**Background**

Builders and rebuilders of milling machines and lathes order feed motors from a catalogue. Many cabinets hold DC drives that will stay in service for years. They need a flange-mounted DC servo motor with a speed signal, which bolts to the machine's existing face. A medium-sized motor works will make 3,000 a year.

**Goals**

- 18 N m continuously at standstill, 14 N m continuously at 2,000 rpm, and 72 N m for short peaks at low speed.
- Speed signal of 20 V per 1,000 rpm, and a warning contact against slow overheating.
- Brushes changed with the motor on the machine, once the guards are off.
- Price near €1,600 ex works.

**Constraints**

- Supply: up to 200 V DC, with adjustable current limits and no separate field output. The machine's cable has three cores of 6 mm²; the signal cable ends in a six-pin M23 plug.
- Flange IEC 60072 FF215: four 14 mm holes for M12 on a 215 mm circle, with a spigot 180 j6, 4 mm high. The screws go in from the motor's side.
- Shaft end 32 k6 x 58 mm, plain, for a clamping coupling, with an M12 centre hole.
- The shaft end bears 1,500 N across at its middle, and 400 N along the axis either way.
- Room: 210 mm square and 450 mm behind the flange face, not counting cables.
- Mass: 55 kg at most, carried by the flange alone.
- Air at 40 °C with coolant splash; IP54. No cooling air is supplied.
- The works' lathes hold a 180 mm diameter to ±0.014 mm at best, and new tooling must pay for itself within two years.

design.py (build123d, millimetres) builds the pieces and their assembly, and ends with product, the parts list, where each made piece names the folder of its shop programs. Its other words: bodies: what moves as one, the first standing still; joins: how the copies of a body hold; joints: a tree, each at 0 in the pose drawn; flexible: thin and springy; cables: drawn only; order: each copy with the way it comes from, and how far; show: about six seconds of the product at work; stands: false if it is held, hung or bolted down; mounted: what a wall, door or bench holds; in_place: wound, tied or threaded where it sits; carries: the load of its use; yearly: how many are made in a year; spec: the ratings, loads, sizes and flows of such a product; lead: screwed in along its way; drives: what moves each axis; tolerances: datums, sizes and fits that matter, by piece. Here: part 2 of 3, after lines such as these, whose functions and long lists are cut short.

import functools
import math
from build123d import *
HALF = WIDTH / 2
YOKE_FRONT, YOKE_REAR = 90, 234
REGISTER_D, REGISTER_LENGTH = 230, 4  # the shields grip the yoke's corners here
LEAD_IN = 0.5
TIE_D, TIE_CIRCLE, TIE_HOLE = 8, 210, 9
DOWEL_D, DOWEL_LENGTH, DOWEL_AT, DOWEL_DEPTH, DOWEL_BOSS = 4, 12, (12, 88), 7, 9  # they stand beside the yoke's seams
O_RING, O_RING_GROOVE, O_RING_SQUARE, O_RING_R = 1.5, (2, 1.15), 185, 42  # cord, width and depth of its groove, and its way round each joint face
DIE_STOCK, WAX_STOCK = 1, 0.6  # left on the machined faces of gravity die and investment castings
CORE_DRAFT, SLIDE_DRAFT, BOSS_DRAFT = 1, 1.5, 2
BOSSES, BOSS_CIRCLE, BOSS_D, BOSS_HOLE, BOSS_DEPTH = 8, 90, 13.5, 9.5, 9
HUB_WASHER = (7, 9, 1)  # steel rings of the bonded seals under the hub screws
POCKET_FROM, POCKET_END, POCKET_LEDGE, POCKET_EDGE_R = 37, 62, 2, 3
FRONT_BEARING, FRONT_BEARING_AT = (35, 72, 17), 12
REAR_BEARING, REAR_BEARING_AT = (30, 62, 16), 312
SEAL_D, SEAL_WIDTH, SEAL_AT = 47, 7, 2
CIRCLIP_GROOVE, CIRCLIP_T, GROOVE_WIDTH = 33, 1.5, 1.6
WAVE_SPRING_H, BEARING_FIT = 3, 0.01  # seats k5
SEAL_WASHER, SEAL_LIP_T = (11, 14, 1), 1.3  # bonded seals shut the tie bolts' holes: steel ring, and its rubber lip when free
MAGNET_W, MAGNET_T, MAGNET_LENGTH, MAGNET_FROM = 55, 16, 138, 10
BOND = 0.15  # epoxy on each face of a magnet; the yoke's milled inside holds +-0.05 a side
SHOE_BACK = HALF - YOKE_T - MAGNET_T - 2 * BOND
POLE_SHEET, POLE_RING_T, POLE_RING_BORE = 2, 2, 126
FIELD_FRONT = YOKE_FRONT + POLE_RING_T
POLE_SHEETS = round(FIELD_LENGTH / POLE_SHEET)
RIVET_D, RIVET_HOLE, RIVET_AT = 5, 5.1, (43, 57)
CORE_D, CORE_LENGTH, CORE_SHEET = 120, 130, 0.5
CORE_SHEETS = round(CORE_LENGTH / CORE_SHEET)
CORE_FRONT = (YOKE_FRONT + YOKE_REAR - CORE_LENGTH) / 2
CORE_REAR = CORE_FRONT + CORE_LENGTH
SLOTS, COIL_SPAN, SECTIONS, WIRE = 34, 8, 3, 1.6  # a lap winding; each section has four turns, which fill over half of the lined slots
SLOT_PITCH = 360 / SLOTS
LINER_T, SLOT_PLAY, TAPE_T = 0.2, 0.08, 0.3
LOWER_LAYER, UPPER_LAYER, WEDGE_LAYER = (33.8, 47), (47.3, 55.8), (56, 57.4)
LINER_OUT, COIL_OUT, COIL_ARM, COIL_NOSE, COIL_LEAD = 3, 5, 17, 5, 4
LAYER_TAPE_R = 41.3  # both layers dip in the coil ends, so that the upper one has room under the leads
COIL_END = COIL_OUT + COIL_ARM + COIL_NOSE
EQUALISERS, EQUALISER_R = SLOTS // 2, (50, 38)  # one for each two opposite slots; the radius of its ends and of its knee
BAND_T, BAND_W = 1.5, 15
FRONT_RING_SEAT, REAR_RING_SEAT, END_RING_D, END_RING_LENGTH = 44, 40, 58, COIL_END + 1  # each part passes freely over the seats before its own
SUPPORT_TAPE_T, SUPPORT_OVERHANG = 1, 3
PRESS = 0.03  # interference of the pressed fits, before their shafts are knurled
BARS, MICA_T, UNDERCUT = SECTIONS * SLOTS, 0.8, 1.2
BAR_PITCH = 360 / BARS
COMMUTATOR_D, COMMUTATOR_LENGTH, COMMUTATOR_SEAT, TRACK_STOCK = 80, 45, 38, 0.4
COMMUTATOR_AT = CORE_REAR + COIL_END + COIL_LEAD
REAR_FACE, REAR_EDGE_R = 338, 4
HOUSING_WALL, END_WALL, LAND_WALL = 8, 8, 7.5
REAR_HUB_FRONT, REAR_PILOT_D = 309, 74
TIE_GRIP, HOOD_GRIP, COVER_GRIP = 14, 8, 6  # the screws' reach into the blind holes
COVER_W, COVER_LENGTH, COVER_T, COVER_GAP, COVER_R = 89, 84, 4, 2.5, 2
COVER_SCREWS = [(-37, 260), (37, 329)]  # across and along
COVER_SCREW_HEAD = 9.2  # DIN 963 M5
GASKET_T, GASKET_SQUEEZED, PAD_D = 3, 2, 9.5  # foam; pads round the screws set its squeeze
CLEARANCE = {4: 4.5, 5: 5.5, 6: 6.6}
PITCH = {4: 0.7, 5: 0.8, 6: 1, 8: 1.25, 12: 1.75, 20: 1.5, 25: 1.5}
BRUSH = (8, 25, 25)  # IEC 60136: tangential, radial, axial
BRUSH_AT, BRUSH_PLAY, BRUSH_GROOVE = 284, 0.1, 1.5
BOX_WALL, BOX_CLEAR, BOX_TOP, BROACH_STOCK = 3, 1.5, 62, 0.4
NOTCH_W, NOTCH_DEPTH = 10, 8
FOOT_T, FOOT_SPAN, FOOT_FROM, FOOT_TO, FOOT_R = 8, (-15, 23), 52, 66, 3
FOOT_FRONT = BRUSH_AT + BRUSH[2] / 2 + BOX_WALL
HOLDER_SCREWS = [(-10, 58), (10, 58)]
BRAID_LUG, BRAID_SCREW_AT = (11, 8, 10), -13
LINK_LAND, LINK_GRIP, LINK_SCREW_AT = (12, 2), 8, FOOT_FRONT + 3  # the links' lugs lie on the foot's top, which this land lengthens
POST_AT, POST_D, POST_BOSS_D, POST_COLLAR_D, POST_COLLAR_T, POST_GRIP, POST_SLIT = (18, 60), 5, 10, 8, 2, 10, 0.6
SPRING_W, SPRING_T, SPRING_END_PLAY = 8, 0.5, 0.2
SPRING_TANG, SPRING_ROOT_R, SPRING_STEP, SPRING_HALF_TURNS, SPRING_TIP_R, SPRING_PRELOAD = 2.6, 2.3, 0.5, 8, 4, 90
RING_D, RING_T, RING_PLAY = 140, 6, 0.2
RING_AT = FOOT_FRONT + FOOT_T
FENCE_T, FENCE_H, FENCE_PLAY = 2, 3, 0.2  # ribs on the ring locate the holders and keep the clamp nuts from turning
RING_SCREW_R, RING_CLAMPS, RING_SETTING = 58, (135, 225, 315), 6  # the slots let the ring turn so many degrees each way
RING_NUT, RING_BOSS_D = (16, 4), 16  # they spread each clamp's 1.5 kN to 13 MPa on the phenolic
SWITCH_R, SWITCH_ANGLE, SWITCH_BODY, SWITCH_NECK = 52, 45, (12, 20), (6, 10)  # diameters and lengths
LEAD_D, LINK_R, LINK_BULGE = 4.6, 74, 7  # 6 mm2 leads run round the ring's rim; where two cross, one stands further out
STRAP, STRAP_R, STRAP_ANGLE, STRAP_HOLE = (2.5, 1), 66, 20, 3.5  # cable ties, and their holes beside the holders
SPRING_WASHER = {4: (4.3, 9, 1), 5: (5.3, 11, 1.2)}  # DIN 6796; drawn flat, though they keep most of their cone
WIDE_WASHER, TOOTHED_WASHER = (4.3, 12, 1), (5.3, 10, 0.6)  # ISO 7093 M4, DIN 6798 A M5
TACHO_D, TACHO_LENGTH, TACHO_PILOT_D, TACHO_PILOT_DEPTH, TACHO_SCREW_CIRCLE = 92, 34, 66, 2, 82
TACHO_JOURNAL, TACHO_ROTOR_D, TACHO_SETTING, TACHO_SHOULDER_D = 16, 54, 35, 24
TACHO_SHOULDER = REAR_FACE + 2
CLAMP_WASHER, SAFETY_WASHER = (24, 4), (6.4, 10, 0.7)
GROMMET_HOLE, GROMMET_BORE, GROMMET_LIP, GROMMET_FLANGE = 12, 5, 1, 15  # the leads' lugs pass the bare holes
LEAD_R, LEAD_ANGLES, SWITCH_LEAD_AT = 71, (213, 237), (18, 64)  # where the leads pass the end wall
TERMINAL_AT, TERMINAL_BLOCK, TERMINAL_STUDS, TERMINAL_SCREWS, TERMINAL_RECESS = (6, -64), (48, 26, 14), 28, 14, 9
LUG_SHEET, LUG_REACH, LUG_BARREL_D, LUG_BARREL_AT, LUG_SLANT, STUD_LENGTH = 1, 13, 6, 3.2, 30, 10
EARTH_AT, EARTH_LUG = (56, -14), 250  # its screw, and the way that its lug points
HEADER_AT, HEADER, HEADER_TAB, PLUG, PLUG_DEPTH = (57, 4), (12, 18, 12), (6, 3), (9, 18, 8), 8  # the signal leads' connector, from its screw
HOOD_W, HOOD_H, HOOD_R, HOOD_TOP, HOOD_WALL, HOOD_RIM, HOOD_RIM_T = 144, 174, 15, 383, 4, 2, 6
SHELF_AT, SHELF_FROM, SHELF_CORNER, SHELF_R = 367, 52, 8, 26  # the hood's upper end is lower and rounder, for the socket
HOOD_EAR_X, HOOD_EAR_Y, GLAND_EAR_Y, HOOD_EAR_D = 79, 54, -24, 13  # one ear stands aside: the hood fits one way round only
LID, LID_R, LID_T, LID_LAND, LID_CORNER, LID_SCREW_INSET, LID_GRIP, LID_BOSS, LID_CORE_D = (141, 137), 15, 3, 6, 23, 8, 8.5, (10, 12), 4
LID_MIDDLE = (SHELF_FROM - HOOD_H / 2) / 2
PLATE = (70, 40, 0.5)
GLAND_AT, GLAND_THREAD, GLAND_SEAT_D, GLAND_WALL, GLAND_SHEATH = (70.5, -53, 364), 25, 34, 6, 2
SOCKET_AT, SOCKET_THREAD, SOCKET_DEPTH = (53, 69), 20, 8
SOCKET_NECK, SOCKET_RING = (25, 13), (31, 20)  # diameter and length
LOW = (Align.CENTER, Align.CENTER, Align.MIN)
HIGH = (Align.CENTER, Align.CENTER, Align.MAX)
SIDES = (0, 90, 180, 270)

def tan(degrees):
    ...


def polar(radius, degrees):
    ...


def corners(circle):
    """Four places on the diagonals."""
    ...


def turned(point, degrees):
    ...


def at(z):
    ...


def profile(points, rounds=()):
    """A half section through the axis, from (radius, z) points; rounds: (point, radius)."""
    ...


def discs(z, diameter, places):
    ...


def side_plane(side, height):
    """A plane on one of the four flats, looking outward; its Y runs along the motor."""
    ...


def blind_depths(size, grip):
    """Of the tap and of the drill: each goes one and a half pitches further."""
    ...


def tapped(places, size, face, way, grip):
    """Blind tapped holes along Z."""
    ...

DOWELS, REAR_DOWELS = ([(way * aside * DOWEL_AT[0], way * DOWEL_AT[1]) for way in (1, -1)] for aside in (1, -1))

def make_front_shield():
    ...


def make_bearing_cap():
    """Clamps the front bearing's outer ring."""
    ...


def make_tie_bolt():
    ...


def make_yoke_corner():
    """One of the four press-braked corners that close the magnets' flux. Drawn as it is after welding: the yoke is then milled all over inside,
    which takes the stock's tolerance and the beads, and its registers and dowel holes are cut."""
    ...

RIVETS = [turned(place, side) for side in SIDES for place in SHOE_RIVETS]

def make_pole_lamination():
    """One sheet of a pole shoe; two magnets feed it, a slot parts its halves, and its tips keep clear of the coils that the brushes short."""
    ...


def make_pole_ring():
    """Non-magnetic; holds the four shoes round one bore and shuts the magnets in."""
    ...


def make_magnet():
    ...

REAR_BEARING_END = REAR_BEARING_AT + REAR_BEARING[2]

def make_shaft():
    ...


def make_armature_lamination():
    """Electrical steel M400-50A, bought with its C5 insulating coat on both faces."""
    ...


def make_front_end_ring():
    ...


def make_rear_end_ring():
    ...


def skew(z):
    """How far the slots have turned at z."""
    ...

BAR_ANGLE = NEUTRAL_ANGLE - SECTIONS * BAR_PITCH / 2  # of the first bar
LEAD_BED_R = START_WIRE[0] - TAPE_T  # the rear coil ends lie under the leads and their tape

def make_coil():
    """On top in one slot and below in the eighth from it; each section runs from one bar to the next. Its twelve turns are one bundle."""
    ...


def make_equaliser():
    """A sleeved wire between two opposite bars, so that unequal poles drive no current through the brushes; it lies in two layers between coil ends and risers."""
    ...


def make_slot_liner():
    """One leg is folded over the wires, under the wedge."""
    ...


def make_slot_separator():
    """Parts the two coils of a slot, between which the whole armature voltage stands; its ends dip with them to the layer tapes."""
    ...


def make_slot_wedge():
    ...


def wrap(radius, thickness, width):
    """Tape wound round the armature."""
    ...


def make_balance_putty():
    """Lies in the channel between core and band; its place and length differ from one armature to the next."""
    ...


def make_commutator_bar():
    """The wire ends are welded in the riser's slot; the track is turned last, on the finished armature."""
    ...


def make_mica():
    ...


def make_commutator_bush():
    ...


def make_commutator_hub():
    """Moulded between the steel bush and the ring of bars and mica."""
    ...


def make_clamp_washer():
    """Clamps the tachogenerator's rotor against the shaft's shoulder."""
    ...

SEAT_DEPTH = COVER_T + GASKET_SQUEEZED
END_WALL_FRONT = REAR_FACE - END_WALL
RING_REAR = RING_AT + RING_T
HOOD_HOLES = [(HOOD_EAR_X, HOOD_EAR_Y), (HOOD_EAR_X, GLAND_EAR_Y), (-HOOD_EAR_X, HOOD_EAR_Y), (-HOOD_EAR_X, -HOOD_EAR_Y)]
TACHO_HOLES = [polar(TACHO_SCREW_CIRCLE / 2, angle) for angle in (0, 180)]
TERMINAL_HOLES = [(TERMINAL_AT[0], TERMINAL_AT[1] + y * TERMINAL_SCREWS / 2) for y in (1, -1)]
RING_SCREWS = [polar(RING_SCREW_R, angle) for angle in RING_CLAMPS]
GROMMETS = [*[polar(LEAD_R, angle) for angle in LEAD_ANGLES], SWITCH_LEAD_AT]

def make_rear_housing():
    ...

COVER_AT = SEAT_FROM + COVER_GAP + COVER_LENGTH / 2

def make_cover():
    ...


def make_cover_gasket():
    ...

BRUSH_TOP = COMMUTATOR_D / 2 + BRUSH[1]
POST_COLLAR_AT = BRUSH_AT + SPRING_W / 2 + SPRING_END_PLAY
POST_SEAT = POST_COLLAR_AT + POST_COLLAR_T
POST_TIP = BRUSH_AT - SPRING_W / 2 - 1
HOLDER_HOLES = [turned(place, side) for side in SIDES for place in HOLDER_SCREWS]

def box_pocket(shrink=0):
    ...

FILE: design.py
def holder_casting():
    """The holder above the commutator, with stock in its pocket and on its foot."""
    with BuildPart() as casting:
        with BuildSketch(at(FOOT_FRONT)):
            with Locations((0, BOX_TOP)):
                Rectangle(BRUSH[0] + 2 * BOX_WALL, BOX_TOP / 2, align=(Align.CENTER, Align.MAX))
            Circle(COMMUTATOR_D / 2 + BOX_CLEAR, mode=Mode.SUBTRACT)
        extrude(amount=-BRUSH[2] - 2 * BOX_WALL)
        with BuildSketch(at(FOOT_FRONT)):
            with Locations((sum(FOOT_SPAN) / 2, (FOOT_FROM + FOOT_TO) / 2)):
                RectangleRounded(FOOT_SPAN[1] - FOOT_SPAN[0], FOOT_TO - FOOT_FROM, FOOT_R)
        extrude(amount=FOOT_T + WAX_STOCK)
        extrude(discs(POST_SEAT, POST_BOSS_D, [POST_AT]), FOOT_FRONT - POST_SEAT)
        with Locations((0, FOOT_TO, FOOT_FRONT)):
            Box(LINK_LAND[0], FOOT_TO - BOX_TOP, LINK_LAND[1], align=(Align.CENTER, Align.MAX, Align.MAX))
        with Locations((-BRUSH[0] / 2 - BOX_WALL, BOX_TOP, BRUSH_AT)):
            Box(*BRAID_LUG, align=(Align.MAX, Align.MAX, Align.CENTER))
        with Locations((0, BOX_TOP, BRUSH_AT)):  # the spring's finger follows the brush down this notch
            Box(BRUSH[0], NOTCH_DEPTH, NOTCH_W, align=(Align.MIN, Align.MAX, Align.CENTER), mode=Mode.SUBTRACT)
        extrude(box_pocket(2 * BROACH_STOCK), -BOX_TOP / 2, mode=Mode.SUBTRACT)
    return casting.part


def make_brush_holder():
    with BuildPart() as holder:
        add(holder_casting())
        split(bisect_by=at(RING_AT), keep=Keep.BOTTOM)
        extrude(box_pocket(), -BOX_TOP / 2, mode=Mode.SUBTRACT)
        extrude(discs(FOOT_FRONT, 4, HOLDER_SCREWS), FOOT_T, mode=Mode.SUBTRACT)
        extrude(discs(POST_SEAT, POST_D, [POST_AT]), RING_AT - POST_SEAT, mode=Mode.SUBTRACT)
        with BuildSketch(side_plane(0, BOX_TOP)), Locations((-BRAID_SCREW_AT, BRUSH_AT)):
            Circle(4 / 2)
        extrude(amount=-BRAID_LUG[1], mode=Mode.SUBTRACT)
        with Locations(side_plane(0, FOOT_TO)):
            add(tapped([(0, LINK_SCREW_AT)], 4, 0, -1, LINK_GRIP), mode=Mode.SUBTRACT)
    return holder.part


def post_profile():
    shank, collar, end = POST_D / 2, POST_COLLAR_D / 2, POST_SEAT + POST_GRIP
    return [(0, POST_TIP), (shank - LEAD_IN, POST_TIP), (shank, POST_TIP + LEAD_IN), (shank, POST_COLLAR_AT), (collar, POST_COLLAR_AT), (collar, POST_SEAT),
            (shank + PRESS / 2, POST_SEAT), (shank + PRESS / 2, end - LEAD_IN), (shank - LEAD_IN, end), (0, end)]


def make_spring_post():
    """Its knurled shank is pressed into the holder; the slit takes the spring's tang."""
    with BuildPart() as post:
        revolve(profile(post_profile()))
        with Locations((0, 0, POST_COLLAR_AT)):
            Box(POST_COLLAR_D, POST_SLIT, POST_COLLAR_AT - POST_TIP, align=HIGH, mode=Mode.SUBTRACT)
    return post.part


def spring_path():
    """From the tang to the finger's tip: a length runs straight, (radius, angle) bends to the left."""
    first = SPRING_TANG + SPRING_ROOT_R
    spiral = [(first + k * SPRING_STEP, 180) for k in range(SPRING_HALF_TURNS)] + [(first + SPRING_HALF_TURNS * SPRING_STEP, 90)]
    tip = POST_AT[1] + SPRING_ROOT_R + spiral[-1][0] - SPRING_TIP_R - BRUSH_TOP + BRUSH_GROOVE
    return [POST_D / 2 + SPRING_TANG, (SPRING_ROOT_R, 90), *spiral, POST_AT[0] - SPRING_TIP_R, (SPRING_TIP_R, 90), tip]


def make_brush_spring():
    """Spiral of strip; free, it curls SPRING_PRELOAD degrees further, and so presses a new brush with 7 N and one worn by 8 mm with 5 N.
    Hooked up 16 mm to change a brush, it bears 860 MPa."""
    with BuildPart() as spring:
        with BuildSketch():
            with BuildLine():
                place, way = Vector(-POST_D / 2, 0), Vector(1, 0)
                for step in spring_path():
                    edge = JernArc(place, way, *step) if isinstance(step, tuple) else Line(place, place + way * step)
                    place, way = edge @ 1, edge % 1
            trace(line_width=SPRING_T)
        extrude(amount=SPRING_W / 2, both=True)
    return spring.part


def make_brush():
    with BuildPart() as brush:
        with Locations((0, BRUSH_TOP, BRUSH_AT)):
            Box(BRUSH[0], BRUSH[1] + 1, BRUSH[2], align=(Align.CENTER, Align.MAX, Align.CENTER))
            Box(BRUSH[0], 2 * BRUSH_GROOVE, SPRING_W + 2 * SPRING_END_PLAY, mode=Mode.SUBTRACT)
        extrude(discs(COMMUTATOR_AT, COMMUTATOR_D + 0.02, [(0, 0)]), COMMUTATOR_LENGTH, mode=Mode.SUBTRACT)
    return brush.part


SWITCH_AT = polar(SWITCH_R, SWITCH_ANGLE)
STRAP_ANGLES = [side + STRAP_ANGLE for side in SIDES[:2]]


def ring_arc(radius, middle, half_angle):
    return Edge.make_circle(radius, start_angle=middle - half_angle, end_angle=middle + half_angle)


def make_brush_ring():
    """Turns on the housing's pilot to the neutral zone, where three screws under the lid clamp it. The holders' feet are the only live metal on it;
    they stay 8 mm through the air, and 14 over the ribs, from anything earthed."""
    (left, right), depth = FOOT_SPAN, FOOT_TO - FOOT_FROM
    nut_corner = math.hypot(RING_SCREW_R + RING_NUT[0] / 2, RING_NUT[0] / 2)
    with BuildPart() as ring:
        with BuildSketch(mode=Mode.PRIVATE) as fence:  # round a foot's inner edge and both ends
            with Locations(((left + right) / 2, FOOT_FROM + depth)):
                for margin, mode in ((FENCE_PLAY + FENCE_T, Mode.ADD), (FENCE_PLAY, Mode.SUBTRACT)):
                    RectangleRounded(right - left + 2 * margin, 2 * (depth + margin), FOOT_R + margin, mode=mode)
            split(bisect_by=Plane.XZ.offset(FOOT_R - FOOT_TO))
        with BuildSketch(at(RING_AT)):
            Circle(RING_D / 2)
            Circle((REAR_PILOT_D + RING_PLAY) / 2, mode=Mode.SUBTRACT)
            for places, diameter in ((HOLDER_HOLES, CLEARANCE[4]), ([SWITCH_AT], CLEARANCE[SWITCH_NECK[0]]), ([polar(STRAP_R, angle) for angle in STRAP_ANGLES], STRAP_HOLE)):
                with Locations(*places):
                    Circle(diameter / 2, mode=Mode.SUBTRACT)
            for angle in RING_CLAMPS:
                SlotArc(ring_arc(RING_SCREW_R, angle, RING_SETTING), CLEARANCE[5], mode=Mode.SUBTRACT)
        extrude(amount=RING_T, taper=CORE_DRAFT)
        with BuildSketch(at(RING_AT)) as ribs:
            with PolarLocations(0, 4):
                add(fence.sketch)
            for angle in RING_CLAMPS:
                SlotArc(ring_arc(nut_corner + FENCE_PLAY + FENCE_T / 2, angle, 2.5 * RING_SETTING), FENCE_T)
        extrude(ribs.sketch, FENCE_H, dir=(0, 0, -1), taper=CORE_DRAFT)
    return ring.part


def make_ring_nut():
    side, thickness = RING_NUT
    with BuildPart() as nut:
        with BuildSketch():
            RectangleRounded(side, side, 1)
        extrude(amount=thickness)
        Hole(5 / 2)
    return nut.part


# ---------------------------------------------------------------- hood and lid

HOOD_AT = REAR_FACE + GASKET_SQUEEZED
LID_AT = HOOD_TOP + GASKET_SQUEEZED
LID_HOLES = [(x * (LID[0] / 2 - LID_SCREW_INSET), LID_MIDDLE + y * (LID[1] / 2 - LID_SCREW_INSET)) for x in (1, -1) for y in (1, -1)]
GLAND_FACE = Plane(origin=GLAND_AT, x_dir=(0, 1, 0), z_dir=(1, 0, 0))


def hood_outline(z, inset=0):
    with BuildSketch(at(z)) as outline:
        Rectangle(HOOD_W - 2 * inset, HOOD_H - 2 * inset)
        fillet(outline.vertices().group_by(Axis.Y)[0], HOOD_R - inset)
        fillet(outline.vertices().group_by(Axis.Y)[-1], SHELF_R - inset)
    return outline.sketch


def shelf_step(inset=0):
    """What is taken off the hood's upper end; with an inset, off the room inside it."""
    edge, reach = SHELF_FROM - inset, HOOD_W / 2 + SHELF_CORNER
    knees = [(way * (HOOD_W / 2 - SHELF_CORNER - inset / 2), edge) for way in (-1, 1)]
    with BuildPart() as step:
        with BuildSketch(at(SHELF_AT - inset)) as outline:
            Polygon((-reach, HALF), (-reach, edge - 2 * SHELF_CORNER), *knees, (reach, edge - 2 * SHELF_CORNER), (reach, HALF), align=None)
            fillet([outline.vertices().sort_by_distance(knee)[0] for knee in knees], HOOD_R - inset)
        extrude(amount=HOOD_TOP - SHELF_AT + 2 * HOOD_WALL, taper=-SLIDE_DRAFT)
        fillet(step.edges().group_by(Axis.Z)[0], 1.5)
    return step.part


def lid_opening(z, margin=0):
    """The hood's opening; its cut corners leave room for the lid's screws outside the gasket."""
    with BuildSketch(at(z)) as opening:
        with Locations((0, LID_MIDDLE)):
            Rectangle(LID[0] - 2 * (LID_LAND - margin), LID[1] - 2 * (LID_LAND - margin))
        chamfer(opening.vertices(), LID_CORNER + margin * (2 - math.sqrt(2)))
        fillet(opening.vertices(), 3 + margin)
    return opening.sketch


@functools.cache
def hood_skin():
    with BuildPart() as skin:
        extrude(hood_outline(HOOD_AT), HOOD_TOP - HOOD_AT, taper=SLIDE_DRAFT)
        add(shelf_step(), mode=Mode.SUBTRACT)
        with BuildSketch(at(HOOD_AT)):
            add(hood_outline(0, -HOOD_RIM))
            for x, y in HOOD_HOLES:
                SlotCenterPoint((x / 2, y), (x, y), HOOD_EAR_D)
        extrude(amount=HOOD_RIM_T, taper=BOSS_DRAFT)
        extrude(discs(HOOD_AT, PAD_D, HOOD_HOLES), -GASKET_SQUEEZED, taper=BOSS_DRAFT)
        extrude(discs(HOOD_TOP, PAD_D, LID_HOLES), GASKET_SQUEEZED, taper=BOSS_DRAFT)
        extrude(discs(LID_AT, LID_CORE_D, LID_HOLES), -blind_depths(5, LID_GRIP)[0], taper=CORE_DRAFT, mode=Mode.SUBTRACT)
    return skin.part


@functools.cache
def hood_room():
    ceiling, (boss_d, boss_length) = HOOD_TOP - HOOD_WALL, LID_BOSS
    with BuildPart() as room:
        extrude(hood_outline(HOOD_AT, HOOD_WALL), ceiling - HOOD_AT, taper=SLIDE_DRAFT)
        add(shelf_step(HOOD_WALL), mode=Mode.SUBTRACT)
        shelf = room.faces().filter_by(Plane.XY).sort_by(Axis.Z)[1]
        fillet(room.edges().group_by(Axis.Z)[-1] + shelf.edges().filter_by(lambda edge: edge.center().Y > SHELF_FROM), 1)
        with BuildSketch(at(HOOD_TOP - boss_length)):  # the bosses fill the corners
            with Locations(*[(x + math.copysign(boss_d / 2, x), y + math.copysign(boss_d / 2, y - LID_MIDDLE)) for x, y in LID_HOLES]):
                RectangleRounded(2 * boss_d, 2 * boss_d, boss_d / 2)
        extrude(amount=boss_length, taper=-BOSS_DRAFT, mode=Mode.SUBTRACT)
        extrude(lid_opening(HOOD_TOP), -HOOD_WALL, taper=-2 * BOSS_DRAFT)
        x, y, z = GLAND_AT  # the wall is thicker for the gland's thread
        with BuildSketch(at(z - GLAND_SEAT_D / 2)), Locations((x - GLAND_WALL, y)):
            RectangleRounded(2 * GLAND_WALL, GLAND_SEAT_D - 2, 3, align=(Align.MIN, Align.CENTER))
        extrude(amount=HOOD_TOP - z + GLAND_SEAT_D / 2, taper=-SLIDE_DRAFT, mode=Mode.SUBTRACT)
        extrude(discs(SHELF_AT - SOCKET_DEPTH, SOCKET_THREAD + 10, [SOCKET_AT]), SOCKET_DEPTH, taper=-2 * BOSS_DRAFT, mode=Mode.SUBTRACT)
        extrude(discs(SHELF_AT - SOCKET_DEPTH, SOCKET_THREAD - 2.5, [SOCKET_AT]), SOCKET_DEPTH, taper=BOSS_DRAFT)
    return room.part


def make_hood():
    """Stays on the motor, with gland and socket; terminals, tachogenerator brushes and the brush ring's clamps are reached through its opening."""
    with BuildPart() as hood:
        add(hood_skin())
        add(hood_room(), mode=Mode.SUBTRACT)
        extrude(discs(REAR_FACE, CLEARANCE[5], HOOD_HOLES), GASKET_SQUEEZED + HOOD_RIM_T, mode=Mode.SUBTRACT)
        extrude(discs(SHELF_AT, SOCKET_THREAD, [SOCKET_AT]), -SOCKET_DEPTH, mode=Mode.SUBTRACT)
        add(tapped(LID_HOLES, 5, LID_AT, -1, LID_GRIP), mode=Mode.SUBTRACT)
        for diameter, depth in ((GLAND_SEAT_D, HOOD_WALL), (GLAND_THREAD, -GLAND_WALL - 2)):
            with BuildSketch(GLAND_FACE):
                Circle(diameter / 2)
            extrude(amount=depth, mode=Mode.SUBTRACT)
    return hood.part


def make_hood_gasket():
    with BuildPart() as gasket:
        with BuildSketch():
            add(hood_outline(0, -HOOD_RIM))
            add(hood_outline(0, HOOD_WALL), mode=Mode.SUBTRACT)
        extrude(amount=GASKET_T)
    return gasket.part


def make_lid():
    """Plain, with nothing tied to it; it fits either way round, 23 mm clear of the studs."""
    with BuildPart() as lid:
        with BuildSketch():
            with Locations((0, LID_MIDDLE)):
                RectangleRounded(*LID, LID_R)
            with Locations(*LID_HOLES):
                Circle(CLEARANCE[5] / 2, mode=Mode.SUBTRACT)
        extrude(amount=LID_T)
    return lid.part


def make_lid_gasket():
    with BuildPart() as gasket:
        with BuildSketch():
            add(lid_opening(0, LID_LAND - 0.5))
            add(lid_opening(0), mode=Mode.SUBTRACT)
        extrude(amount=GASKET_T)
    return gasket.part


def make_rating_plate():
    with BuildPart() as plate:
        with BuildSketch():
            RectangleRounded(*PLATE[:2], 3)
        extrude(amount=PLATE[2])
    return plate.part


# ---------------------------------------------------------------- bought parts

def sleeve(bore, outside, length):
    with BuildPart() as part:
        Cylinder(outside / 2, length, align=LOW)
        Hole(bore / 2)
    return part.part


@functools.cache
def make_cap_screw(size, length):
    """ISO 4762."""
    head, key = {4: (7, 3), 5: (8.5, 4), 6: (10, 5)}[size]
    with BuildPart() as screw:
        revolve(profile([(0, size), (head / 2 - 0.4, size), (head / 2, size - 0.4), (head / 2, 0), (size / 2, 0), (size / 2, 0.5 - length), (size / 2 - 0.5, -length), (0, -length)]))
        with BuildSketch(at(size)):
            RegularPolygon(key / 2, 6, major_radius=False)
        extrude(amount=-0.55 * size, mode=Mode.SUBTRACT)
    return screw.part


def make_cover_screw():
    """DIN 963 M5x10."""
    head, length = COVER_SCREW_HEAD / 2, COVER_T + COVER_GRIP
    with BuildPart() as screw:
        revolve(profile([(0, 0), (head, 0), (2.5, 2.5 - head), (2.5, 0.5 - length), (2, -length), (0, -length)]))
        Box(1.2, 2 * head, 2.2, mode=Mode.SUBTRACT)
    return screw.part


def make_nut(size, flats, height):
    """ISO 4032."""
    with BuildPart() as nut:
        with BuildSketch():
            RegularPolygon(flats / 2, 6, major_radius=False)
        extrude(amount=height)
        edge = flats / 2 * tan(30)
        revolve(profile([(size / 2, 0), (flats / 2, 0), (flats, edge), (flats, height - edge), (flats / 2, height), (size / 2, height)]), mode=Mode.INTERSECT)
    return nut.part


def make_rivet():
    grip, head = YOKE_REAR - YOKE_FRONT, 0.875 * RIVET_D
    with BuildPart() as rivet:
        rims = [(head, 3), (head, -grip - 3)]
        revolve(profile([(0, 3), rims[0], (head, 0), (RIVET_D / 2, 0), (RIVET_D / 2, -grip), (head, -grip), rims[1], (0, -grip - 3)], [(rim, 2.9) for rim in rims]))
    return rivet.part


def make_dowel():
    """ISO 8752 spring pin, as it sits in its hole."""
    with BuildPart() as pin:
        add(sleeve(DOWEL_D - 1.6, DOWEL_D, DOWEL_LENGTH))
        chamfer([edge for edge in pin.edges().filter_by(GeomType.CIRCLE) if edge.radius > DOWEL_D / 2 - 0.1], 0.4)
        Box(DOWEL_D, 0.5, DOWEL_LENGTH, align=(Align.MIN, Align.CENTER, Align.MIN), mode=Mode.SUBTRACT)
    return pin.part


def ball_track(bore, outside, width, play=0):
    """The ring that the balls sweep."""
    return Solid.make_torus((bore + outside) / 4, 0.15 * (outside - bore) + play, at(width / 2))


def make_inner_ring(bore, outside, width):
    inside, rim = bore / 2, bore / 2 + 0.16 * (outside - bore)
    with BuildPart() as ring:
        revolve(profile([(inside + 1, 0), (rim, 0), (rim, width), (inside + 1, width), (inside, width - 1), (inside, 1)]))
        add(ball_track(bore, outside, width, 0.03), mode=Mode.SUBTRACT)
    return ring.part


def make_outer_ring(bore, outside, width):
    """With the balls and both seals."""
    seals, land, rim = bore / 2 + 0.16 * (outside - bore) + 0.03, outside / 2 - 0.16 * (outside - bore), outside / 2
    with BuildPart() as ring:
        revolve(profile([(seals, 0.6), (land, 0.6), (land, 0), (rim - 1, 0), (rim, 1), (rim, width - 1), (rim - 1, width), (land, width), (land, width - 0.6), (seals, width - 0.6)]))
        add(ball_track(bore, outside, width))
    return ring.part


def make_shaft_seal():
    lip, rim = FRONT_BEARING[0] / 2, SEAL_D / 2
    with BuildPart() as seal:
        revolve(profile([(lip + 2.2, 0), (rim - 0.4, 0), (rim, 0.4), (rim, SEAL_WIDTH), (rim - 1.5, SEAL_WIDTH), (rim - 1.5, 1.5), (lip + 3, 1.5), (lip + 2, 4), (lip + 2, 6),
                         (lip + 0.8, 6), (lip, 5.2), (lip, 4.6), (lip + 1.2, 2.5)]))
    return seal.part


def make_o_ring():
    """As it lies in its groove."""
    with BuildPart() as ring:
        with BuildSketch(mode=Mode.PRIVATE) as way:
            RectangleRounded(O_RING_SQUARE, O_RING_SQUARE, O_RING_R)
        path = way.sketch.wire()
        with BuildSketch(Plane(origin=path @ 0, z_dir=path % 0)):
            Circle(O_RING / 2)
        sweep(path=path)
    return ring.part


def make_circlip():
    groove = CIRCLIP_GROOVE / 2
    with BuildPart() as clip:
        with BuildSketch():
            with Locations((0, -0.9)):
                Circle(groove + 3)
            with Locations((0, groove + 2)):
                RectangleRounded(13, 7, 2)
            Circle(groove, mode=Mode.SUBTRACT)
            Rectangle(2, 2 * groove, align=(Align.CENTER, Align.MIN), mode=Mode.SUBTRACT)
            with Locations((-3.7, groove + 2.6), (3.7, groove + 2.6)):
                Circle(1.25, mode=Mode.SUBTRACT)
        extrude(amount=CIRCLIP_T)
    return clip.part


def make_wave_spring():
    """Four waves, 5 high when free; its gap lets it spring out against the bore, where it clings while the motor is closed."""
    strip, waves, steps, rim = 0.6, 4, 48, REAR_BEARING[1] / 2 - 0.01
    with BuildPart() as spring:
        for angle in [k * 360 / steps for k in range(1, steps)]:
            low = (WAVE_SPRING_H - strip) * (1 - math.cos(math.radians(waves * angle))) / 2
            with BuildSketch(Plane.XZ.rotated((0, 0, angle))), Locations((rim, low)):
                Rectangle(4, strip, align=(Align.MAX, Align.MIN))
        loft()
    return spring.part


def make_tacho_rotor():
    bore, core, end = TACHO_JOURNAL / 2, TACHO_ROTOR_D / 2, REAR_FACE + TACHO_SETTING - TACHO_SHOULDER
    with BuildPart() as rotor:
        revolve(profile([(bore + LEAD_IN, 0), (12, 0), (12, 1), (core - 3, 1), (core - 3, 5), (core, 5), (core, 13), (core - 3, 13), (core - 3, 18), (13, 19), (13, end - 10),
                         (16, end - 10), (16, end), (bore, end), (bore, LEAD_IN)], [((core - 3, 1), 3), ((core - 3, 18), 3)]))
    return rotor.part


def make_tacho_stator():
    """Magnet ring and brush carrier, with four brush caps."""
    bore, pilot, rim = TACHO_ROTOR_D / 2 + 0.5, TACHO_PILOT_D / 2 - 0.02, TACHO_D / 2
    with BuildPart() as stator:
        revolve(profile([(bore, 0.2 - TACHO_PILOT_DEPTH), (pilot - LEAD_IN, 0.2 - TACHO_PILOT_DEPTH), (pilot, -1), (pilot, 0), (rim, 0), (rim, TACHO_LENGTH - 1), (rim - 1, TACHO_LENGTH),
                         (16.5, TACHO_LENGTH), (16.5, 24), (bore, 22)]))
        with Locations(*[side_plane(side + 45, rim - 1) for side in SIDES]), Locations((0, TACHO_LENGTH - 6)):
            Cylinder(4, 4, align=LOW)
        with Locations(at(TACHO_LENGTH)), Locations(*TACHO_HOLES):
            CounterBoreHole(CLEARANCE[4] / 2, 4, 2)
    return stator.part


TERMINALS = [(TERMINAL_AT[0] + way * TERMINAL_STUDS / 2, TERMINAL_AT[1]) for way in (1, -1)]
TERMINAL_TOP = REAR_FACE + TERMINAL_BLOCK[2]
LEAD_LUGS, SUPPLY_LUGS = (180 - LUG_SLANT, 180), (0, -LUG_SLANT)  # the way that each points from its stud: the motor's leads come from one side, the supply from the other
# on the holders: side, the way the lug points, and its place in the stack; four for the links, two for the armature leads
LINK_LUGS = [(0, 180, 0), (90, 180, 0), (180, 0, 0), (270, 0, 0), (180, 180, 1), (90, 0, 1)]


def make_terminal_block():
    with BuildPart() as block:
        with BuildSketch(at(REAR_FACE)), Locations(TERMINAL_AT):
            RectangleRounded(*TERMINAL_BLOCK[:2], 3)
        extrude(amount=TERMINAL_BLOCK[2])
        with Locations(at(TERMINAL_TOP)), Locations(*TERMINAL_HOLES):
            CounterBoreHole(CLEARANCE[4] / 2, 4, TERMINAL_RECESS)
        extrude(discs(TERMINAL_TOP, 5, TERMINALS), STUD_LENGTH)
    return block.part


def make_cable_lug(size):
    """DIN 46234, for a screw of that size and 6 mm2; its barrel along +X."""
    with BuildPart() as lug:
        with BuildSketch():
            Circle(size)
            Rectangle(LUG_REACH - LUG_BARREL_D + 1, 5, align=(Align.MIN, Align.CENTER))
            Circle((size + 0.3) / 2, mode=Mode.SUBTRACT)
        extrude(amount=LUG_SHEET)
        with BuildSketch(Plane.YZ.offset(LUG_REACH)), Locations((0, LUG_BARREL_AT)):
            Circle(LUG_BARREL_D / 2)
        extrude(amount=-LUG_BARREL_D)
    return lug.part


def make_cable_tie():
    """Through a hole in the brush ring and round a link, in the plane XZ."""
    width, thickness = STRAP
    inner, outer = STRAP_R + thickness / 2, LINK_R + LEAD_D / 2
    with BuildPart() as tie:
        with BuildSketch(Plane.XZ), Locations(((inner + outer) / 2, RING_AT + RING_T / 2)):
            RectangleRounded(outer - inner + 2 * thickness, RING_T + 2 * thickness, thickness)
            Rectangle(outer - inner, RING_T, mode=Mode.SUBTRACT)
        extrude(amount=width / 2, both=True)
        with Locations((outer - 2, 0, RING_REAR + thickness / 2)):
            Box(4.5, 4.5, 4, align=LOW)
    return tie.part


def make_braid_lug():
    """Ring terminal, its barrel bent upright at +Y."""
    with BuildPart() as lug:
        with BuildSketch():
            Circle(4)
            Rectangle(4.4, 7, align=(Align.CENTER, Align.MIN))
            Circle(4.3 / 2, mode=Mode.SUBTRACT)
        extrude(amount=LUG_SHEET)
        extrude(discs(0, 4, [(0, 7)]), 5)
    return lug.part


def make_grommet():
    """Push-in type: a flange under the hood, a bead inside the housing."""
    bore, waist, lip, flange = GROMMET_BORE / 2, GROMMET_HOLE / 2, GROMMET_HOLE / 2 + GROMMET_LIP, GROMMET_FLANGE / 2
    rims = [(lip, -GROMMET_LIP), (flange, END_WALL + GROMMET_LIP)]
    with BuildPart() as grommet:
        revolve(profile([(bore, -GROMMET_LIP), rims[0], (lip, 0), (waist, 0), (waist, END_WALL), (flange, END_WALL), rims[1], (bore, END_WALL + GROMMET_LIP)], [(rim, 0.8) for rim in rims]))
    return grommet.part


def make_thermal_switch():
    """Bimetal disc in an insulated sleeve that stands in the air; its leads leave through the threaded neck."""
    with BuildPart() as switch:
        Cylinder(SWITCH_BODY[0] / 2, SWITCH_BODY[1], align=HIGH)
        fillet(switch.edges().group_by(Axis.Z)[0], 2)
        with BuildSketch():
            RegularPolygon(SWITCH_BODY[0] / 2 + 0.5, 6, major_radius=False)
        extrude(amount=-3)
        Cylinder(SWITCH_NECK[0] / 2, SWITCH_NECK[1], align=LOW)
    return switch.part


HEADER_END = HEADER_TAB[0] + HEADER[1]
PLUG_END = HEADER_END - PLUG_DEPTH + PLUG[1]


def plug_section(y, play=0):
    """One cut corner keys it."""
    with BuildSketch(Plane.XZ.offset(-y)) as outline:
        with Locations((0, HEADER[2] / 2)):
            Rectangle(PLUG[0] + play, PLUG[2] + play)
        chamfer(outline.vertices().sort_by_distance((HEADER[0], HEADER[2]))[0], 2)
    return outline.sketch


def make_signal_header():
    """Four pins in a shroud that opens toward +Y, with a tab for its screw."""
    with BuildPart() as header:
        with Locations((0, HEADER_TAB[0])):
            Box(*HEADER, align=(Align.CENTER, Align.MIN, Align.MIN))
        with BuildSketch():
            RectangleRounded(HEADER[0] - 2, 2 * HEADER_TAB[0] + 4, 2)
            Circle(CLEARANCE[4] / 2, mode=Mode.SUBTRACT)
        extrude(amount=HEADER_TAB[1])
        extrude(plug_section(HEADER_END, 0.1), PLUG_DEPTH, dir=(0, -1, 0), mode=Mode.SUBTRACT)
    return header.part


def make_signal_plug():
    with BuildPart() as plug:
        extrude(plug_section(PLUG_END), PLUG[1], dir=(0, -1, 0))
    return plug.part


def make_signal_socket():
    """Keyed M23 receptacle with six pins, an M20x1.5 thread and its coupling ring."""
    neck, ring = SOCKET_NECK[0] / 2, SOCKET_RING[0] / 2
    start, end = SOCKET_NECK[1], SOCKET_NECK[1] + SOCKET_RING[1]
    with BuildPart() as socket:
        revolve(profile([(0, -SOCKET_DEPTH), (SOCKET_THREAD / 2, -SOCKET_DEPTH), (SOCKET_THREAD / 2, 0), (neck, 0), (neck, start), (ring - 1, start), (ring, start + 1),
                         (ring, end - 1), (ring - 1, end), (10.5, end), (10.5, end - 10), (0, end - 10)]))
        extrude(discs(end - 10, 2, [polar(5.5, 60 * k) for k in range(6)]), 7)
        with Locations((0, 10.5, end - 10)):
            Box(2, 3, 9, align=LOW)
    return socket.part


def make_gland():
    """EN 62444 M25x1.5, for cables of 11 to 17. Its seal is drawn as one with the sheath of the machine's cable, which ends here."""
    with BuildPart() as gland:
        revolve(profile([(0, -GLAND_WALL - 1), (GLAND_THREAD / 2, -GLAND_WALL - 1), (GLAND_THREAD / 2, 8), (13, 8), (13, 24), (0, 24)], [((13, 24), 3)]))
        with BuildSketch(at(0), at(8)):
            RegularPolygon(13.5, 6, major_radius=False)
        extrude(amount=5)
        for floor, depth in ((GLAND_SHEATH, -GLAND_SHEATH - GLAND_WALL - 1), (21, 3)):
            extrude(discs(floor, 17, [(0, 0)]), depth, mode=Mode.SUBTRACT)
    return gland.part


# ---------------------------------------------------------------- assembly

MOTOR = Location(Plane(origin=(0, 0, HALF), x_dir=(-1, 0, 0), z_dir=(0, 1, 0)))
FLIP = Rot(180, 0, 0)


def on_axis(z=0, angle=0):
    return MOTOR * Location((0, 0, z), (0, 0, angle))


def each(piece, places, z, turn=Location()):
    return [MOTOR * Pos(*place, z) * turn * piece for place in places]


def around(piece, count, z=0, start=0):
    return [on_axis(z, start + k * 360 / count) * piece for k in range(count)]


def on_sides(piece, height, places):
    return [MOTOR * Location(side_plane(side, height)) * Pos(*place) * piece for side in SIDES for place in places]

def on_feet(piece, stack):
    """On each holder's link screw, so far above its lugs."""
    lugs = [sum(side == lug[0] for lug in LINK_LUGS) for side in SIDES]
    return [MOTOR * Location(side_plane(side, FOOT_TO + count * LUG_SHEET + stack)) * Pos(0, LINK_SCREW_AT) * piece for side, count in zip(SIDES, lugs)]


def stacked(piece, places):
    return [on_axis(z, angle) * piece for z, angle in places]


if __name__ == "__main__":
    pole_sheets = [(FIELD_FRONT + k * POLE_SHEET, side) for k in range(POLE_SHEETS) for side in SIDES]
    core_sheets = [(CORE_FRONT + k * CORE_SHEET, skew(CORE_FRONT + (k + 0.5) * CORE_SHEET)) for k in range(CORE_SHEETS)]
    magnets = [on_axis((YOKE_FRONT + YOKE_REAR) / 2, side) * Pos(way * (MAGNET_FROM + MAGNET_W / 2), SHOE_BACK + BOND + MAGNET_T / 2) for side in SIDES for way in (1, -1)]
    magnet, dowel, post, spring, lug, link_lug = make_magnet(), make_dowel(), make_spring_post(), make_brush_spring(), make_cable_lug(5), make_cable_lug(4)
    small_washer, large_washer, small_t, large_t = sleeve(*SPRING_WASHER[4]), sleeve(*SPRING_WASHER[5]), SPRING_WASHER[4][2], SPRING_WASHER[5][2]
    toothed_washer, toothed_t, ring_nut, clamp_at = sleeve(*TOOTHED_WASHER), TOOTHED_WASHER[2], make_ring_nut(), REAR_FACE + TACHO_SETTING + CLAMP_WASHER[1]
    putty_at = (COIL_OUT + COIL_END - BAND_W) / 2
    yoke_corner, yoke_turns = make_yoke_corner(), [(0, Location()), (YOKE_FRONT + YOKE_REAR, Rot(0, 180, 0))]  # every second corner stands end for end
    ties, braids = corners(TIE_CIRCLE), [(-BRAID_SCREW_AT, BRUSH_AT)]
    assembly = Compound(children=[
        MOTOR * make_front_shield(),  # Front shield-1
        MOTOR * make_bearing_cap(),  # Bearing cap-1
        *each(sleeve(*HUB_WASHER), corners(BOSS_CIRCLE), BOSS_DEPTH, FLIP),  # Hub washer
        *each(sleeve(5, HUB_WASHER[0], SEAL_LIP_T), corners(BOSS_CIRCLE), BOSS_DEPTH + (SEAL_LIP_T - HUB_WASHER[2]) / 2, FLIP),  # Hub lip
        *each(make_cap_screw(5, 30), corners(BOSS_CIRCLE), BOSS_DEPTH - HUB_WASHER[2], FLIP),  # Hub screw
        on_axis(SEAL_AT) * make_shaft_seal(),  # Shaft seal-1
        on_axis(FRONT_BEARING_AT) * make_outer_ring(*FRONT_BEARING),  # Front bearing outer-1
        on_axis(FRONT_BEARING_AT) * make_inner_ring(*FRONT_BEARING),  # Front bearing inner-1
        on_axis(FRONT_BEARING_AT - CIRCLIP_T) * make_circlip(),  # Circlip-1
        *[on_axis(z, angle) * turn * yoke_corner for angle in (0, 180) for z, turn in yoke_turns],  # Yoke corner
        *stacked(make_o_ring(), [(YOKE_FRONT - O_RING_GROOVE[1] / 2, 0), (YOKE_REAR + O_RING_GROOVE[1] / 2, 0)]),  # O-ring
        *each(dowel, DOWELS, YOKE_FRONT - DOWEL_LENGTH / 2),  # Dowel
        *each(dowel, REAR_DOWELS, YOKE_REAR - DOWEL_LENGTH / 2),  # Dowel
        *[place * magnet for place in magnets],  # Magnet
        *stacked(make_pole_lamination(), pole_sheets),  # Pole lamination
        *stacked(make_pole_ring(), [(YOKE_FRONT, 0), (YOKE_REAR - POLE_RING_T, 0)]),  # Pole ring
        *each(make_rivet(), RIVETS, YOKE_REAR),  # Pole rivet
        MOTOR * make_shaft(),  # Shaft-1
        *stacked(make_armature_lamination(), core_sheets),  # Armature lamination
        on_axis(CORE_FRONT) * FLIP * make_front_end_ring(),  # Front end ring-1
        on_axis(CORE_REAR) * make_rear_end_ring(),  # Rear end ring-1
        on_axis(CORE_FRONT) * FLIP * wrap(END_RING_D / 2, SUPPORT_TAPE_T, END_RING_LENGTH + SUPPORT_OVERHANG),  # Front support tape-1
        on_axis(CORE_REAR) * wrap(END_RING_D / 2, SUPPORT_TAPE_T, END_RING_LENGTH),  # Rear support tape-1
        *around(make_slot_liner(), SLOTS),  # Slot liner
        *around(make_coil(), SLOTS),  # Armature coil
        *around(make_slot_separator(), SLOTS),  # Slot separator
        *around(make_slot_wedge(), SLOTS),  # Slot wedge
        *stacked(wrap(LAYER_TAPE_R, TAPE_T, COIL_ARM), [(CORE_FRONT - COIL_OUT - COIL_ARM, 0), (CORE_REAR + COIL_OUT, 0)]),  # Layer tape
        on_axis(CORE_REAR + COIL_OUT) * wrap(LEAD_BED_R, TAPE_T, COIL_ARM + COIL_NOSE),  # Lead tape-1
        *around(make_equaliser(), EQUALISERS, 0, BAR_ANGLE),  # Equaliser
        *stacked(wrap(UPPER_LAYER[1], BAND_T, BAND_W), [(CORE_FRONT - COIL_END, 0), (CORE_REAR + COIL_END - BAND_W, 0)]),  # Band
        *stacked(make_balance_putty(), [(CORE_FRONT - putty_at, -SLOT_PITCH), (CORE_REAR + putty_at, -SLOT_PITCH)]),  # Balance putty
        *around(make_commutator_bar(), BARS, COMMUTATOR_AT, BAR_ANGLE),  # Commutator bar
        *around(make_mica(), BARS, COMMUTATOR_AT, BAR_ANGLE + BAR_PITCH / 2),  # Mica
        on_axis(COMMUTATOR_AT) * make_commutator_bush(),  # Commutator bush-1
        on_axis(COMMUTATOR_AT) * make_commutator_hub(),  # Commutator hub-1
        on_axis(REAR_BEARING_AT) * make_outer_ring(*REAR_BEARING),  # Rear bearing outer-1
        on_axis(REAR_BEARING_AT) * make_inner_ring(*REAR_BEARING),  # Rear bearing inner-1
        on_axis(REAR_BEARING_END) * make_wave_spring(),  # Wave spring-1
        MOTOR * make_rear_housing(),  # Rear housing-1
        *each(make_tie_bolt(), ties, 0),  # Tie bolt
        *each(sleeve(*SEAL_WASHER), ties, POCKET_END, FLIP),  # Seal washer
        *each(sleeve(TIE_D, SEAL_WASHER[0], SEAL_LIP_T), ties, POCKET_END + (SEAL_LIP_T - SEAL_WASHER[2]) / 2, FLIP),  # Seal lip
        *each(make_nut(TIE_D, 13, 6.8), ties, POCKET_END - SEAL_WASHER[2], FLIP),  # Tie nut
        MOTOR * make_brush_ring(),  # Brush ring-1
        *[on_axis(RING_AT, angle) * Pos(RING_SCREW_R, 0) * FLIP * ring_nut for angle in RING_CLAMPS],  # Ring nut
        *each(large_washer, RING_SCREWS, REAR_FACE),  # Ring washer
        *each(make_cap_screw(5, 40), RING_SCREWS, REAR_FACE + large_t),  # Ring screw
        *around(make_brush_holder(), 4),  # Brush holder
        *each(sleeve(*WIDE_WASHER), HOLDER_HOLES, RING_REAR),  # Wide washer
        *each(small_washer, HOLDER_HOLES, RING_REAR + WIDE_WASHER[2]),  # Holder washer
        *each(make_cap_screw(4, 16), HOLDER_HOLES, RING_REAR + WIDE_WASHER[2] + small_t),  # Holder screw
        *[MOTOR * Location(side_plane(side, FOOT_TO + level * LUG_SHEET)) * Location((0, LINK_SCREW_AT, 0), (0, 0, way)) * link_lug for side, way, level in LINK_LUGS],  # Link lug
        *on_feet(small_washer, 0),  # Link washer
        *on_feet(make_cap_screw(4, 10), small_t),  # Link screw
        *stacked(make_cable_tie(), [(0, angle) for angle in STRAP_ANGLES]),  # Cable tie
        *[on_axis(0, side) * Pos(*POST_AT) * post for side in SIDES],  # Spring post
        *[on_axis(BRUSH_AT, side) * Pos(*POST_AT) * spring for side in SIDES],  # Brush spring
        *around(make_brush(), 4),  # Brush
        *on_sides(make_braid_lug(), BOX_TOP, braids),  # Braid lug
        *on_sides(small_washer, BOX_TOP + LUG_SHEET, braids),  # Braid washer
        *on_sides(make_cap_screw(4, 8), BOX_TOP + LUG_SHEET + small_t, braids),  # Braid screw
        *each(make_thermal_switch(), [SWITCH_AT], RING_AT),  # Thermal switch
        *each(make_nut(SWITCH_NECK[0], 10, 3), [SWITCH_AT], RING_REAR),  # Switch nut
        *each(make_grommet(), GROMMETS, END_WALL_FRONT),  # Grommet
        *on_sides(make_cover_gasket(), HALF - SEAT_DEPTH - (GASKET_T - GASKET_SQUEEZED) / 2, [(0, COVER_AT)]),  # Cover gasket
        *on_sides(make_cover(), HALF - COVER_T, [(0, COVER_AT)]),  # Cover
        *on_sides(make_cover_screw(), HALF, COVER_SCREWS),  # Cover screw
        on_axis(TACHO_SHOULDER) * make_tacho_rotor(),  # Tacho rotor-1
        on_axis(REAR_FACE + TACHO_SETTING) * make_clamp_washer(),  # Clamp washer-1
        on_axis(clamp_at) * sleeve(*SAFETY_WASHER),  # Safety washer-1
        on_axis(clamp_at + SAFETY_WASHER[2]) * make_cap_screw(6, 16),  # Clamp screw-1
        on_axis(REAR_FACE) * make_tacho_stator(),  # Tacho stator-1
        *each(make_cap_screw(4, 40), TACHO_HOLES, REAR_FACE + TACHO_LENGTH - 2),  # Tacho screw
        MOTOR * make_terminal_block(),  # Terminal block-1
        *each(make_cap_screw(4, 12), TERMINAL_HOLES, TERMINAL_TOP - TERMINAL_RECESS),  # Terminal screw
        *[MOTOR * Location((*stud, TERMINAL_TOP + level * LUG_SHEET), (0, 0, way)) * lug for level, ways in enumerate((LEAD_LUGS, SUPPLY_LUGS)) for stud, way in zip(TERMINALS, ways)],  # Cable lug
        *each(large_washer, TERMINALS, TERMINAL_TOP + 2 * LUG_SHEET),  # Terminal washer
        *each(make_nut(5, 8, 4.7), TERMINALS, TERMINAL_TOP + 2 * LUG_SHEET + large_t),  # Terminal nut
        *each(lug, [EARTH_AT], REAR_FACE, Rot(0, 0, EARTH_LUG)),  # Earth lug
        *each(large_washer, [EARTH_AT], REAR_FACE + LUG_SHEET),  # Earth washer
        *each(make_cap_screw(5, 12), [EARTH_AT], REAR_FACE + LUG_SHEET + large_t),  # Earth screw
        *each(make_signal_header(), [HEADER_AT], REAR_FACE),  # Signal header
        *each(make_cap_screw(4, 12), [HEADER_AT], REAR_FACE + HEADER_TAB[1]),  # Header screw
        *each(make_signal_plug(), [HEADER_AT], REAR_FACE),  # Signal plug
        on_axis(HOOD_AT - GASKET_T) * make_hood_gasket(),  # Hood gasket-1
        MOTOR * make_hood(),  # Hood-1
        *each(toothed_washer, HOOD_HOLES, HOOD_AT + HOOD_RIM_T),  # Hood washer
        *each(make_cap_screw(5, 16), HOOD_HOLES, HOOD_AT + HOOD_RIM_T + toothed_t),  # Hood screw
        *each(make_signal_socket(), [SOCKET_AT], SHELF_AT),  # Signal socket
        MOTOR * Location(GLAND_FACE) * make_gland(),  # Gland-1
        on_axis(LID_AT - GASKET_T) * make_lid_gasket(),  # Lid gasket-1
        on_axis(LID_AT) * make_lid(),  # Lid-1
        *each(toothed_washer, LID_HOLES, LID_AT + LID_T),  # Lid washer
        *each(make_cap_screw(5, 12), LID_HOLES, LID_AT + LID_T + toothed_t),  # Lid screw
        *each(make_rating_plate(), [(0, LID_MIDDLE)], LID_AT + LID_T),  # Rating plate
    ])


FRONT, REAR = [0, -1, 0], [0, 1, 0]
UP, DOWN = (0, 0, 1), (0, 0, -1)  # along the motor's axis, for the cables


def world(x, y, z):
    """A point given about the motor's axis, in the product's frame."""
    return [-x, z, HALF + y]


def outward(angle):
    """The way out from the axis; side 0 is the top."""
    x, y = polar(1, angle + 90)
    return [round(-x, 6), 0, round(y, 6)]


def named(piece, last, first=1):
    return [f"{piece}-{k}" for k in range(first, last + 1)]


def made(name, material, finish, **more):
    return {name: {"folder": name.lower().replace(" ", "_"), "material": material, "finish": finish, **more}}


def thread(size, start, end, male=True, place=(0, 0)):
    return {"male": male, "d": size, "pitch": PITCH[size], "from": [*place, start], "to": [*place, end]}


def fit(diameter, z, size, angle=0):
    """A round face about the axis, with its band on the size as drawn."""
    return {"at": [*(round(v, 3) for v in polar(diameter / 2, angle)), z], "size": size}


def bearing_seat(bearing, front, limits):
    return fit(bearing[0] + BEARING_FIT, front + bearing[2] / 2, [round(limit - BEARING_FIT, 3) for limit in limits])


def put(copies, way, travel):
    return {"put": [copies] if isinstance(copies, str) else copies, "from": way, "travel": travel}


def radially(piece, travel, each_side=1):
    return [put(named(piece, (k + 1) * each_side, k * each_side + 1), outward(side), travel) for k, side in enumerate(SIDES)]


def cable(diameter, finish, *points):
    """Points as (x, y, z, direction) about the motor's axis."""
    return {"d": diameter, "finish": finish, "through": [["stator", world(x, y, z), [-way[0], way[2], way[1]]] for x, y, z, way in points]}


def braid(side):
    out = (*polar(1, side + 90), 0)
    return cable(2, "copper", (*turned((0, BRUSH_TOP), side), BRUSH_AT - 8, out), (*turned((BRAID_SCREW_AT / 2, BRUSH_TOP + 11), side), BRUSH_AT - 0.5, (*turned((BRAID_SCREW_AT, 0), side), 15)),
                 (*turned((BRAID_SCREW_AT, BOX_TOP + 5), side), BRUSH_AT + 7, tuple(-v for v in out)))


def round_ring(radius, angle, z, way, rise=0):
    """A point of a lead that runs round the brush ring; way is 1 with the angle and -1 against it."""
    return *polar(radius, angle), z, (*polar(way, angle + 90), rise)


def at_holder(lug, way):
    """The mouth of one of the holders' lugs; the lead leaves it (1) or enters it (-1)."""
    side, turn, level = LINK_LUGS[lug]
    out = polar(1, side + turn + 180)
    x, y = polar(FOOT_TO + level * LUG_SHEET + LUG_BARREL_AT, side + 90)
    return x + LUG_REACH * out[0], y + LUG_REACH * out[1], LINK_SCREW_AT, (way * out[0], way * out[1], 0)


def link(k, finish):
    """From one holder to the opposite one, tied to the ring's rim where it passes the holder between them."""
    passed, rim = SIDES[k], RING_AT + RING_T / 2
    return cable(LEAD_D, finish, at_holder(k, 1), round_ring(LINK_R + LINK_BULGE, passed + 45, RING_AT, -1, 0.15), round_ring(LINK_R, passed + STRAP_ANGLE, rim, -1),
                 round_ring(LINK_R, passed - STRAP_ANGLE, rim, -1), round_ring(LINK_R, passed - 45, RING_AT - 1, -1, -0.15), at_holder(k + 2, -1))


def into_lug(screw, z, way):
    """The mouth of a lug that lies at z and points that way from its screw."""
    x, y = polar(1, way)
    return screw[0] + LUG_REACH * x, screw[1] + LUG_REACH * y, z + LUG_BARREL_AT, (-x, -y, 0)


def armature_lead(k, finish):
    """The two cross in a corner of the housing, in bows that take up the brush ring's setting."""
    way, (x, y) = (-1, 1)[k], GROMMETS[k]
    bow = round_ring(LINK_R + 1 + LINK_BULGE * (1 - k), sum(LEAD_ANGLES) / 2, RING_AT - 2, way, 0.6)
    past_clamp = [(x + 15, y - 10, TERMINAL_TOP + LUG_BARREL_AT + 1, (1, -0.4, 0))] * (1 - k)
    return cable(LEAD_D, finish, at_holder(4 + k, 1), bow, (x, y, END_WALL_FRONT, UP), (x, y, REAR_FACE + GROMMET_LIP, UP), *past_clamp,
                 into_lug(TERMINALS[k], TERMINAL_TOP, LEAD_LUGS[k]))


def supply_core(k, finish):
    """The machine's cable from the gland on: one core to each stud, and the earth."""
    (x, y, z), (aside, up), inward = GLAND_AT, polar(3, (265, 145, 25)[k]), (-1, 0, 0)
    lugs = [*[into_lug(stud, TERMINAL_TOP + LUG_SHEET, way) for stud, way in zip(TERMINALS, SUPPLY_LUGS)], into_lug(EARTH_AT, REAR_FACE, EARTH_LUG)]
    bows = [[], [(TERMINALS[0][0] + 4, TERMINALS[0][1] - 12, z - 5, (-1, 0, -0.2))], [(x - 23, y + 9, z - 11, (-0.2, 0.5, -0.9))]]
    return cable(LEAD_D, finish, *[(x + along, y + aside, z + up, inward) for along in (GLAND_SHEATH, -GLAND_WALL)], *bows[k], lugs[k])


def into_header(x, y):
    return HEADER_AT[0] + 2 * x, HEADER_AT[1] + HEADER_TAB[0] + 5 + 2 * y, REAR_FACE + HEADER[2], DOWN


def switch_lead(way):
    """With a bow behind the brush ring that takes up its setting."""
    (x, y), (wall_x, wall_y), aside = SWITCH_AT, SWITCH_LEAD_AT, 0.9 * way
    return cable(1.6, "white plastic", (x + aside, y, RING_AT + SWITCH_NECK[1], UP), (x + aside, y + 16, END_WALL_FRONT - 6 - aside, (-0.4, 1, -0.4)), (wall_x, wall_y + aside, END_WALL_FRONT, UP),
                 (wall_x, wall_y + aside, REAR_FACE + GROMMET_LIP, UP), (wall_x + 28 + aside, wall_y - 22 + aside, REAR_FACE + 18, (0.7, -1, 0)), into_header(way, 1))


def tacho_lead(way):
    start = polar(TACHO_D / 2, 12 - 3 * way)
    return cable(1.6, "red plastic" if way > 0 else "blue plastic", (*start, REAR_FACE + 22 + way, (*polar(1, 12), 0)), into_header(way, -1))


def socket_lead(x, z, finish):
    return cable(1.6, finish, (HEADER_AT[0] + 2 * x, HEADER_AT[1] + PLUG_END, REAR_FACE + HEADER[2] / 2 + 2 * z, (0, 1, 0)),
                 (SOCKET_AT[0] + 2 * x, SOCKET_AT[1] - 2 * z, SHELF_AT - SOCKET_DEPTH, UP))


PAINT = "#b0aeb9 paint"
BEARING_6207, BEARING_6206 = (f"deep groove ball bearing {size}, clearance C4, FKM seals, rings and grease for 150 C" for size in ("6207-2RS 35x72x17", "6206-2RS 30x62x16"))
WASHER_M4, WASHER_M5 = ({"bought": f"conical spring washer DIN 6796 M{size}", "material": "spring steel", "finish": "zinc steel"} for size in (4, 5))
TOOTHED = {"bought": "serrated lock washer DIN 6798 A M5", "material": "spring steel", "finish": "zinc steel"}
LUG_M4, LUG_M5 = ({"bought": f"ring terminal DIN 46234 {size}-6, tinned", "material": "copper", "finish": "zinc steel"} for size in (4, 5))
SUPPORT_TAPE, LAYER_TAPE = ({"bought": f"glass-mica insulating tape, class H, wound to {t} mm", "material": "fabric", "finish": "#d9c9a0 plastic"} for t in (SUPPORT_TAPE_T, TAPE_T))
CONNECTOR = "keyed crimp connector with latch, 4 pins, 250 V 5 A"
TIE_SEAL, HUB_SEAL = "self-centring bonded seal M8, 8 x 14 x 1", "self-centring bonded seal M5, 5 x 9 x 1"
TACHO = "hollow-shaft DC tachogenerator, 20 V at 1000 rpm, 16 mm bore"
CORE, POLES = named("Armature lamination", CORE_SHEETS), named("Pole lamination", 4 * POLE_SHEETS)
COILS, LINERS, WEDGES = named("Armature coil", SLOTS), named("Slot liner", SLOTS), named("Slot wedge", SLOTS)
SEPARATORS, EQUALISER_WIRES, TAPES = named("Slot separator", SLOTS), named("Equaliser", EQUALISERS), [*named("Layer tape", 2), "Lead tape-1"]
END_RINGS, SUPPORTS = ["Front end ring-1", "Rear end ring-1"], ["Front support tape-1", "Rear support tape-1"]
COPPER, MICA = named("Commutator bar", BARS), named("Mica", BARS)
REGISTERS = YOKE_FRONT + REGISTER_LENGTH / 2, YOKE_REAR - REGISTER_LENGTH / 2
YOKE = named("Yoke corner", 4)

product = {
    "name": "Permanent-magnet DC servo motor 1HU3102, 18 N m at standstill, 2000 rpm",
    "yearly": 3000,
    "pieces": {
        **made("Front shield", "aluminium A356", PAINT, inside="aluminium"),  # the whole flange face is masked and stays bare
        **made("Bearing cap", "free-cutting steel 11SMnPb30", "blackened steel"),
        **made("Yoke corner", "mild steel S235", PAINT),
        **made("Pole lamination", "steel DC01", "steel"),
        **made("Pole ring", "stainless steel 304", "stainless steel"),
        **made("Shaft", "steel C45", "steel"),
        **made("Armature lamination", "electrical steel M400-50A", "steel"),  # the strip's C5 coat insulates sheet from sheet
        **made("Front end ring", "free-cutting steel 11SMnPb30", "steel"),
        **made("Rear end ring", "free-cutting steel 11SMnPb30", "steel"),
        **made("Commutator bar", "copper", "copper"),
        **made("Commutator bush", "free-cutting steel 11SMnPb30", "steel"),
        **made("Commutator hub", "bakelite", "#3a2a22 plastic"),
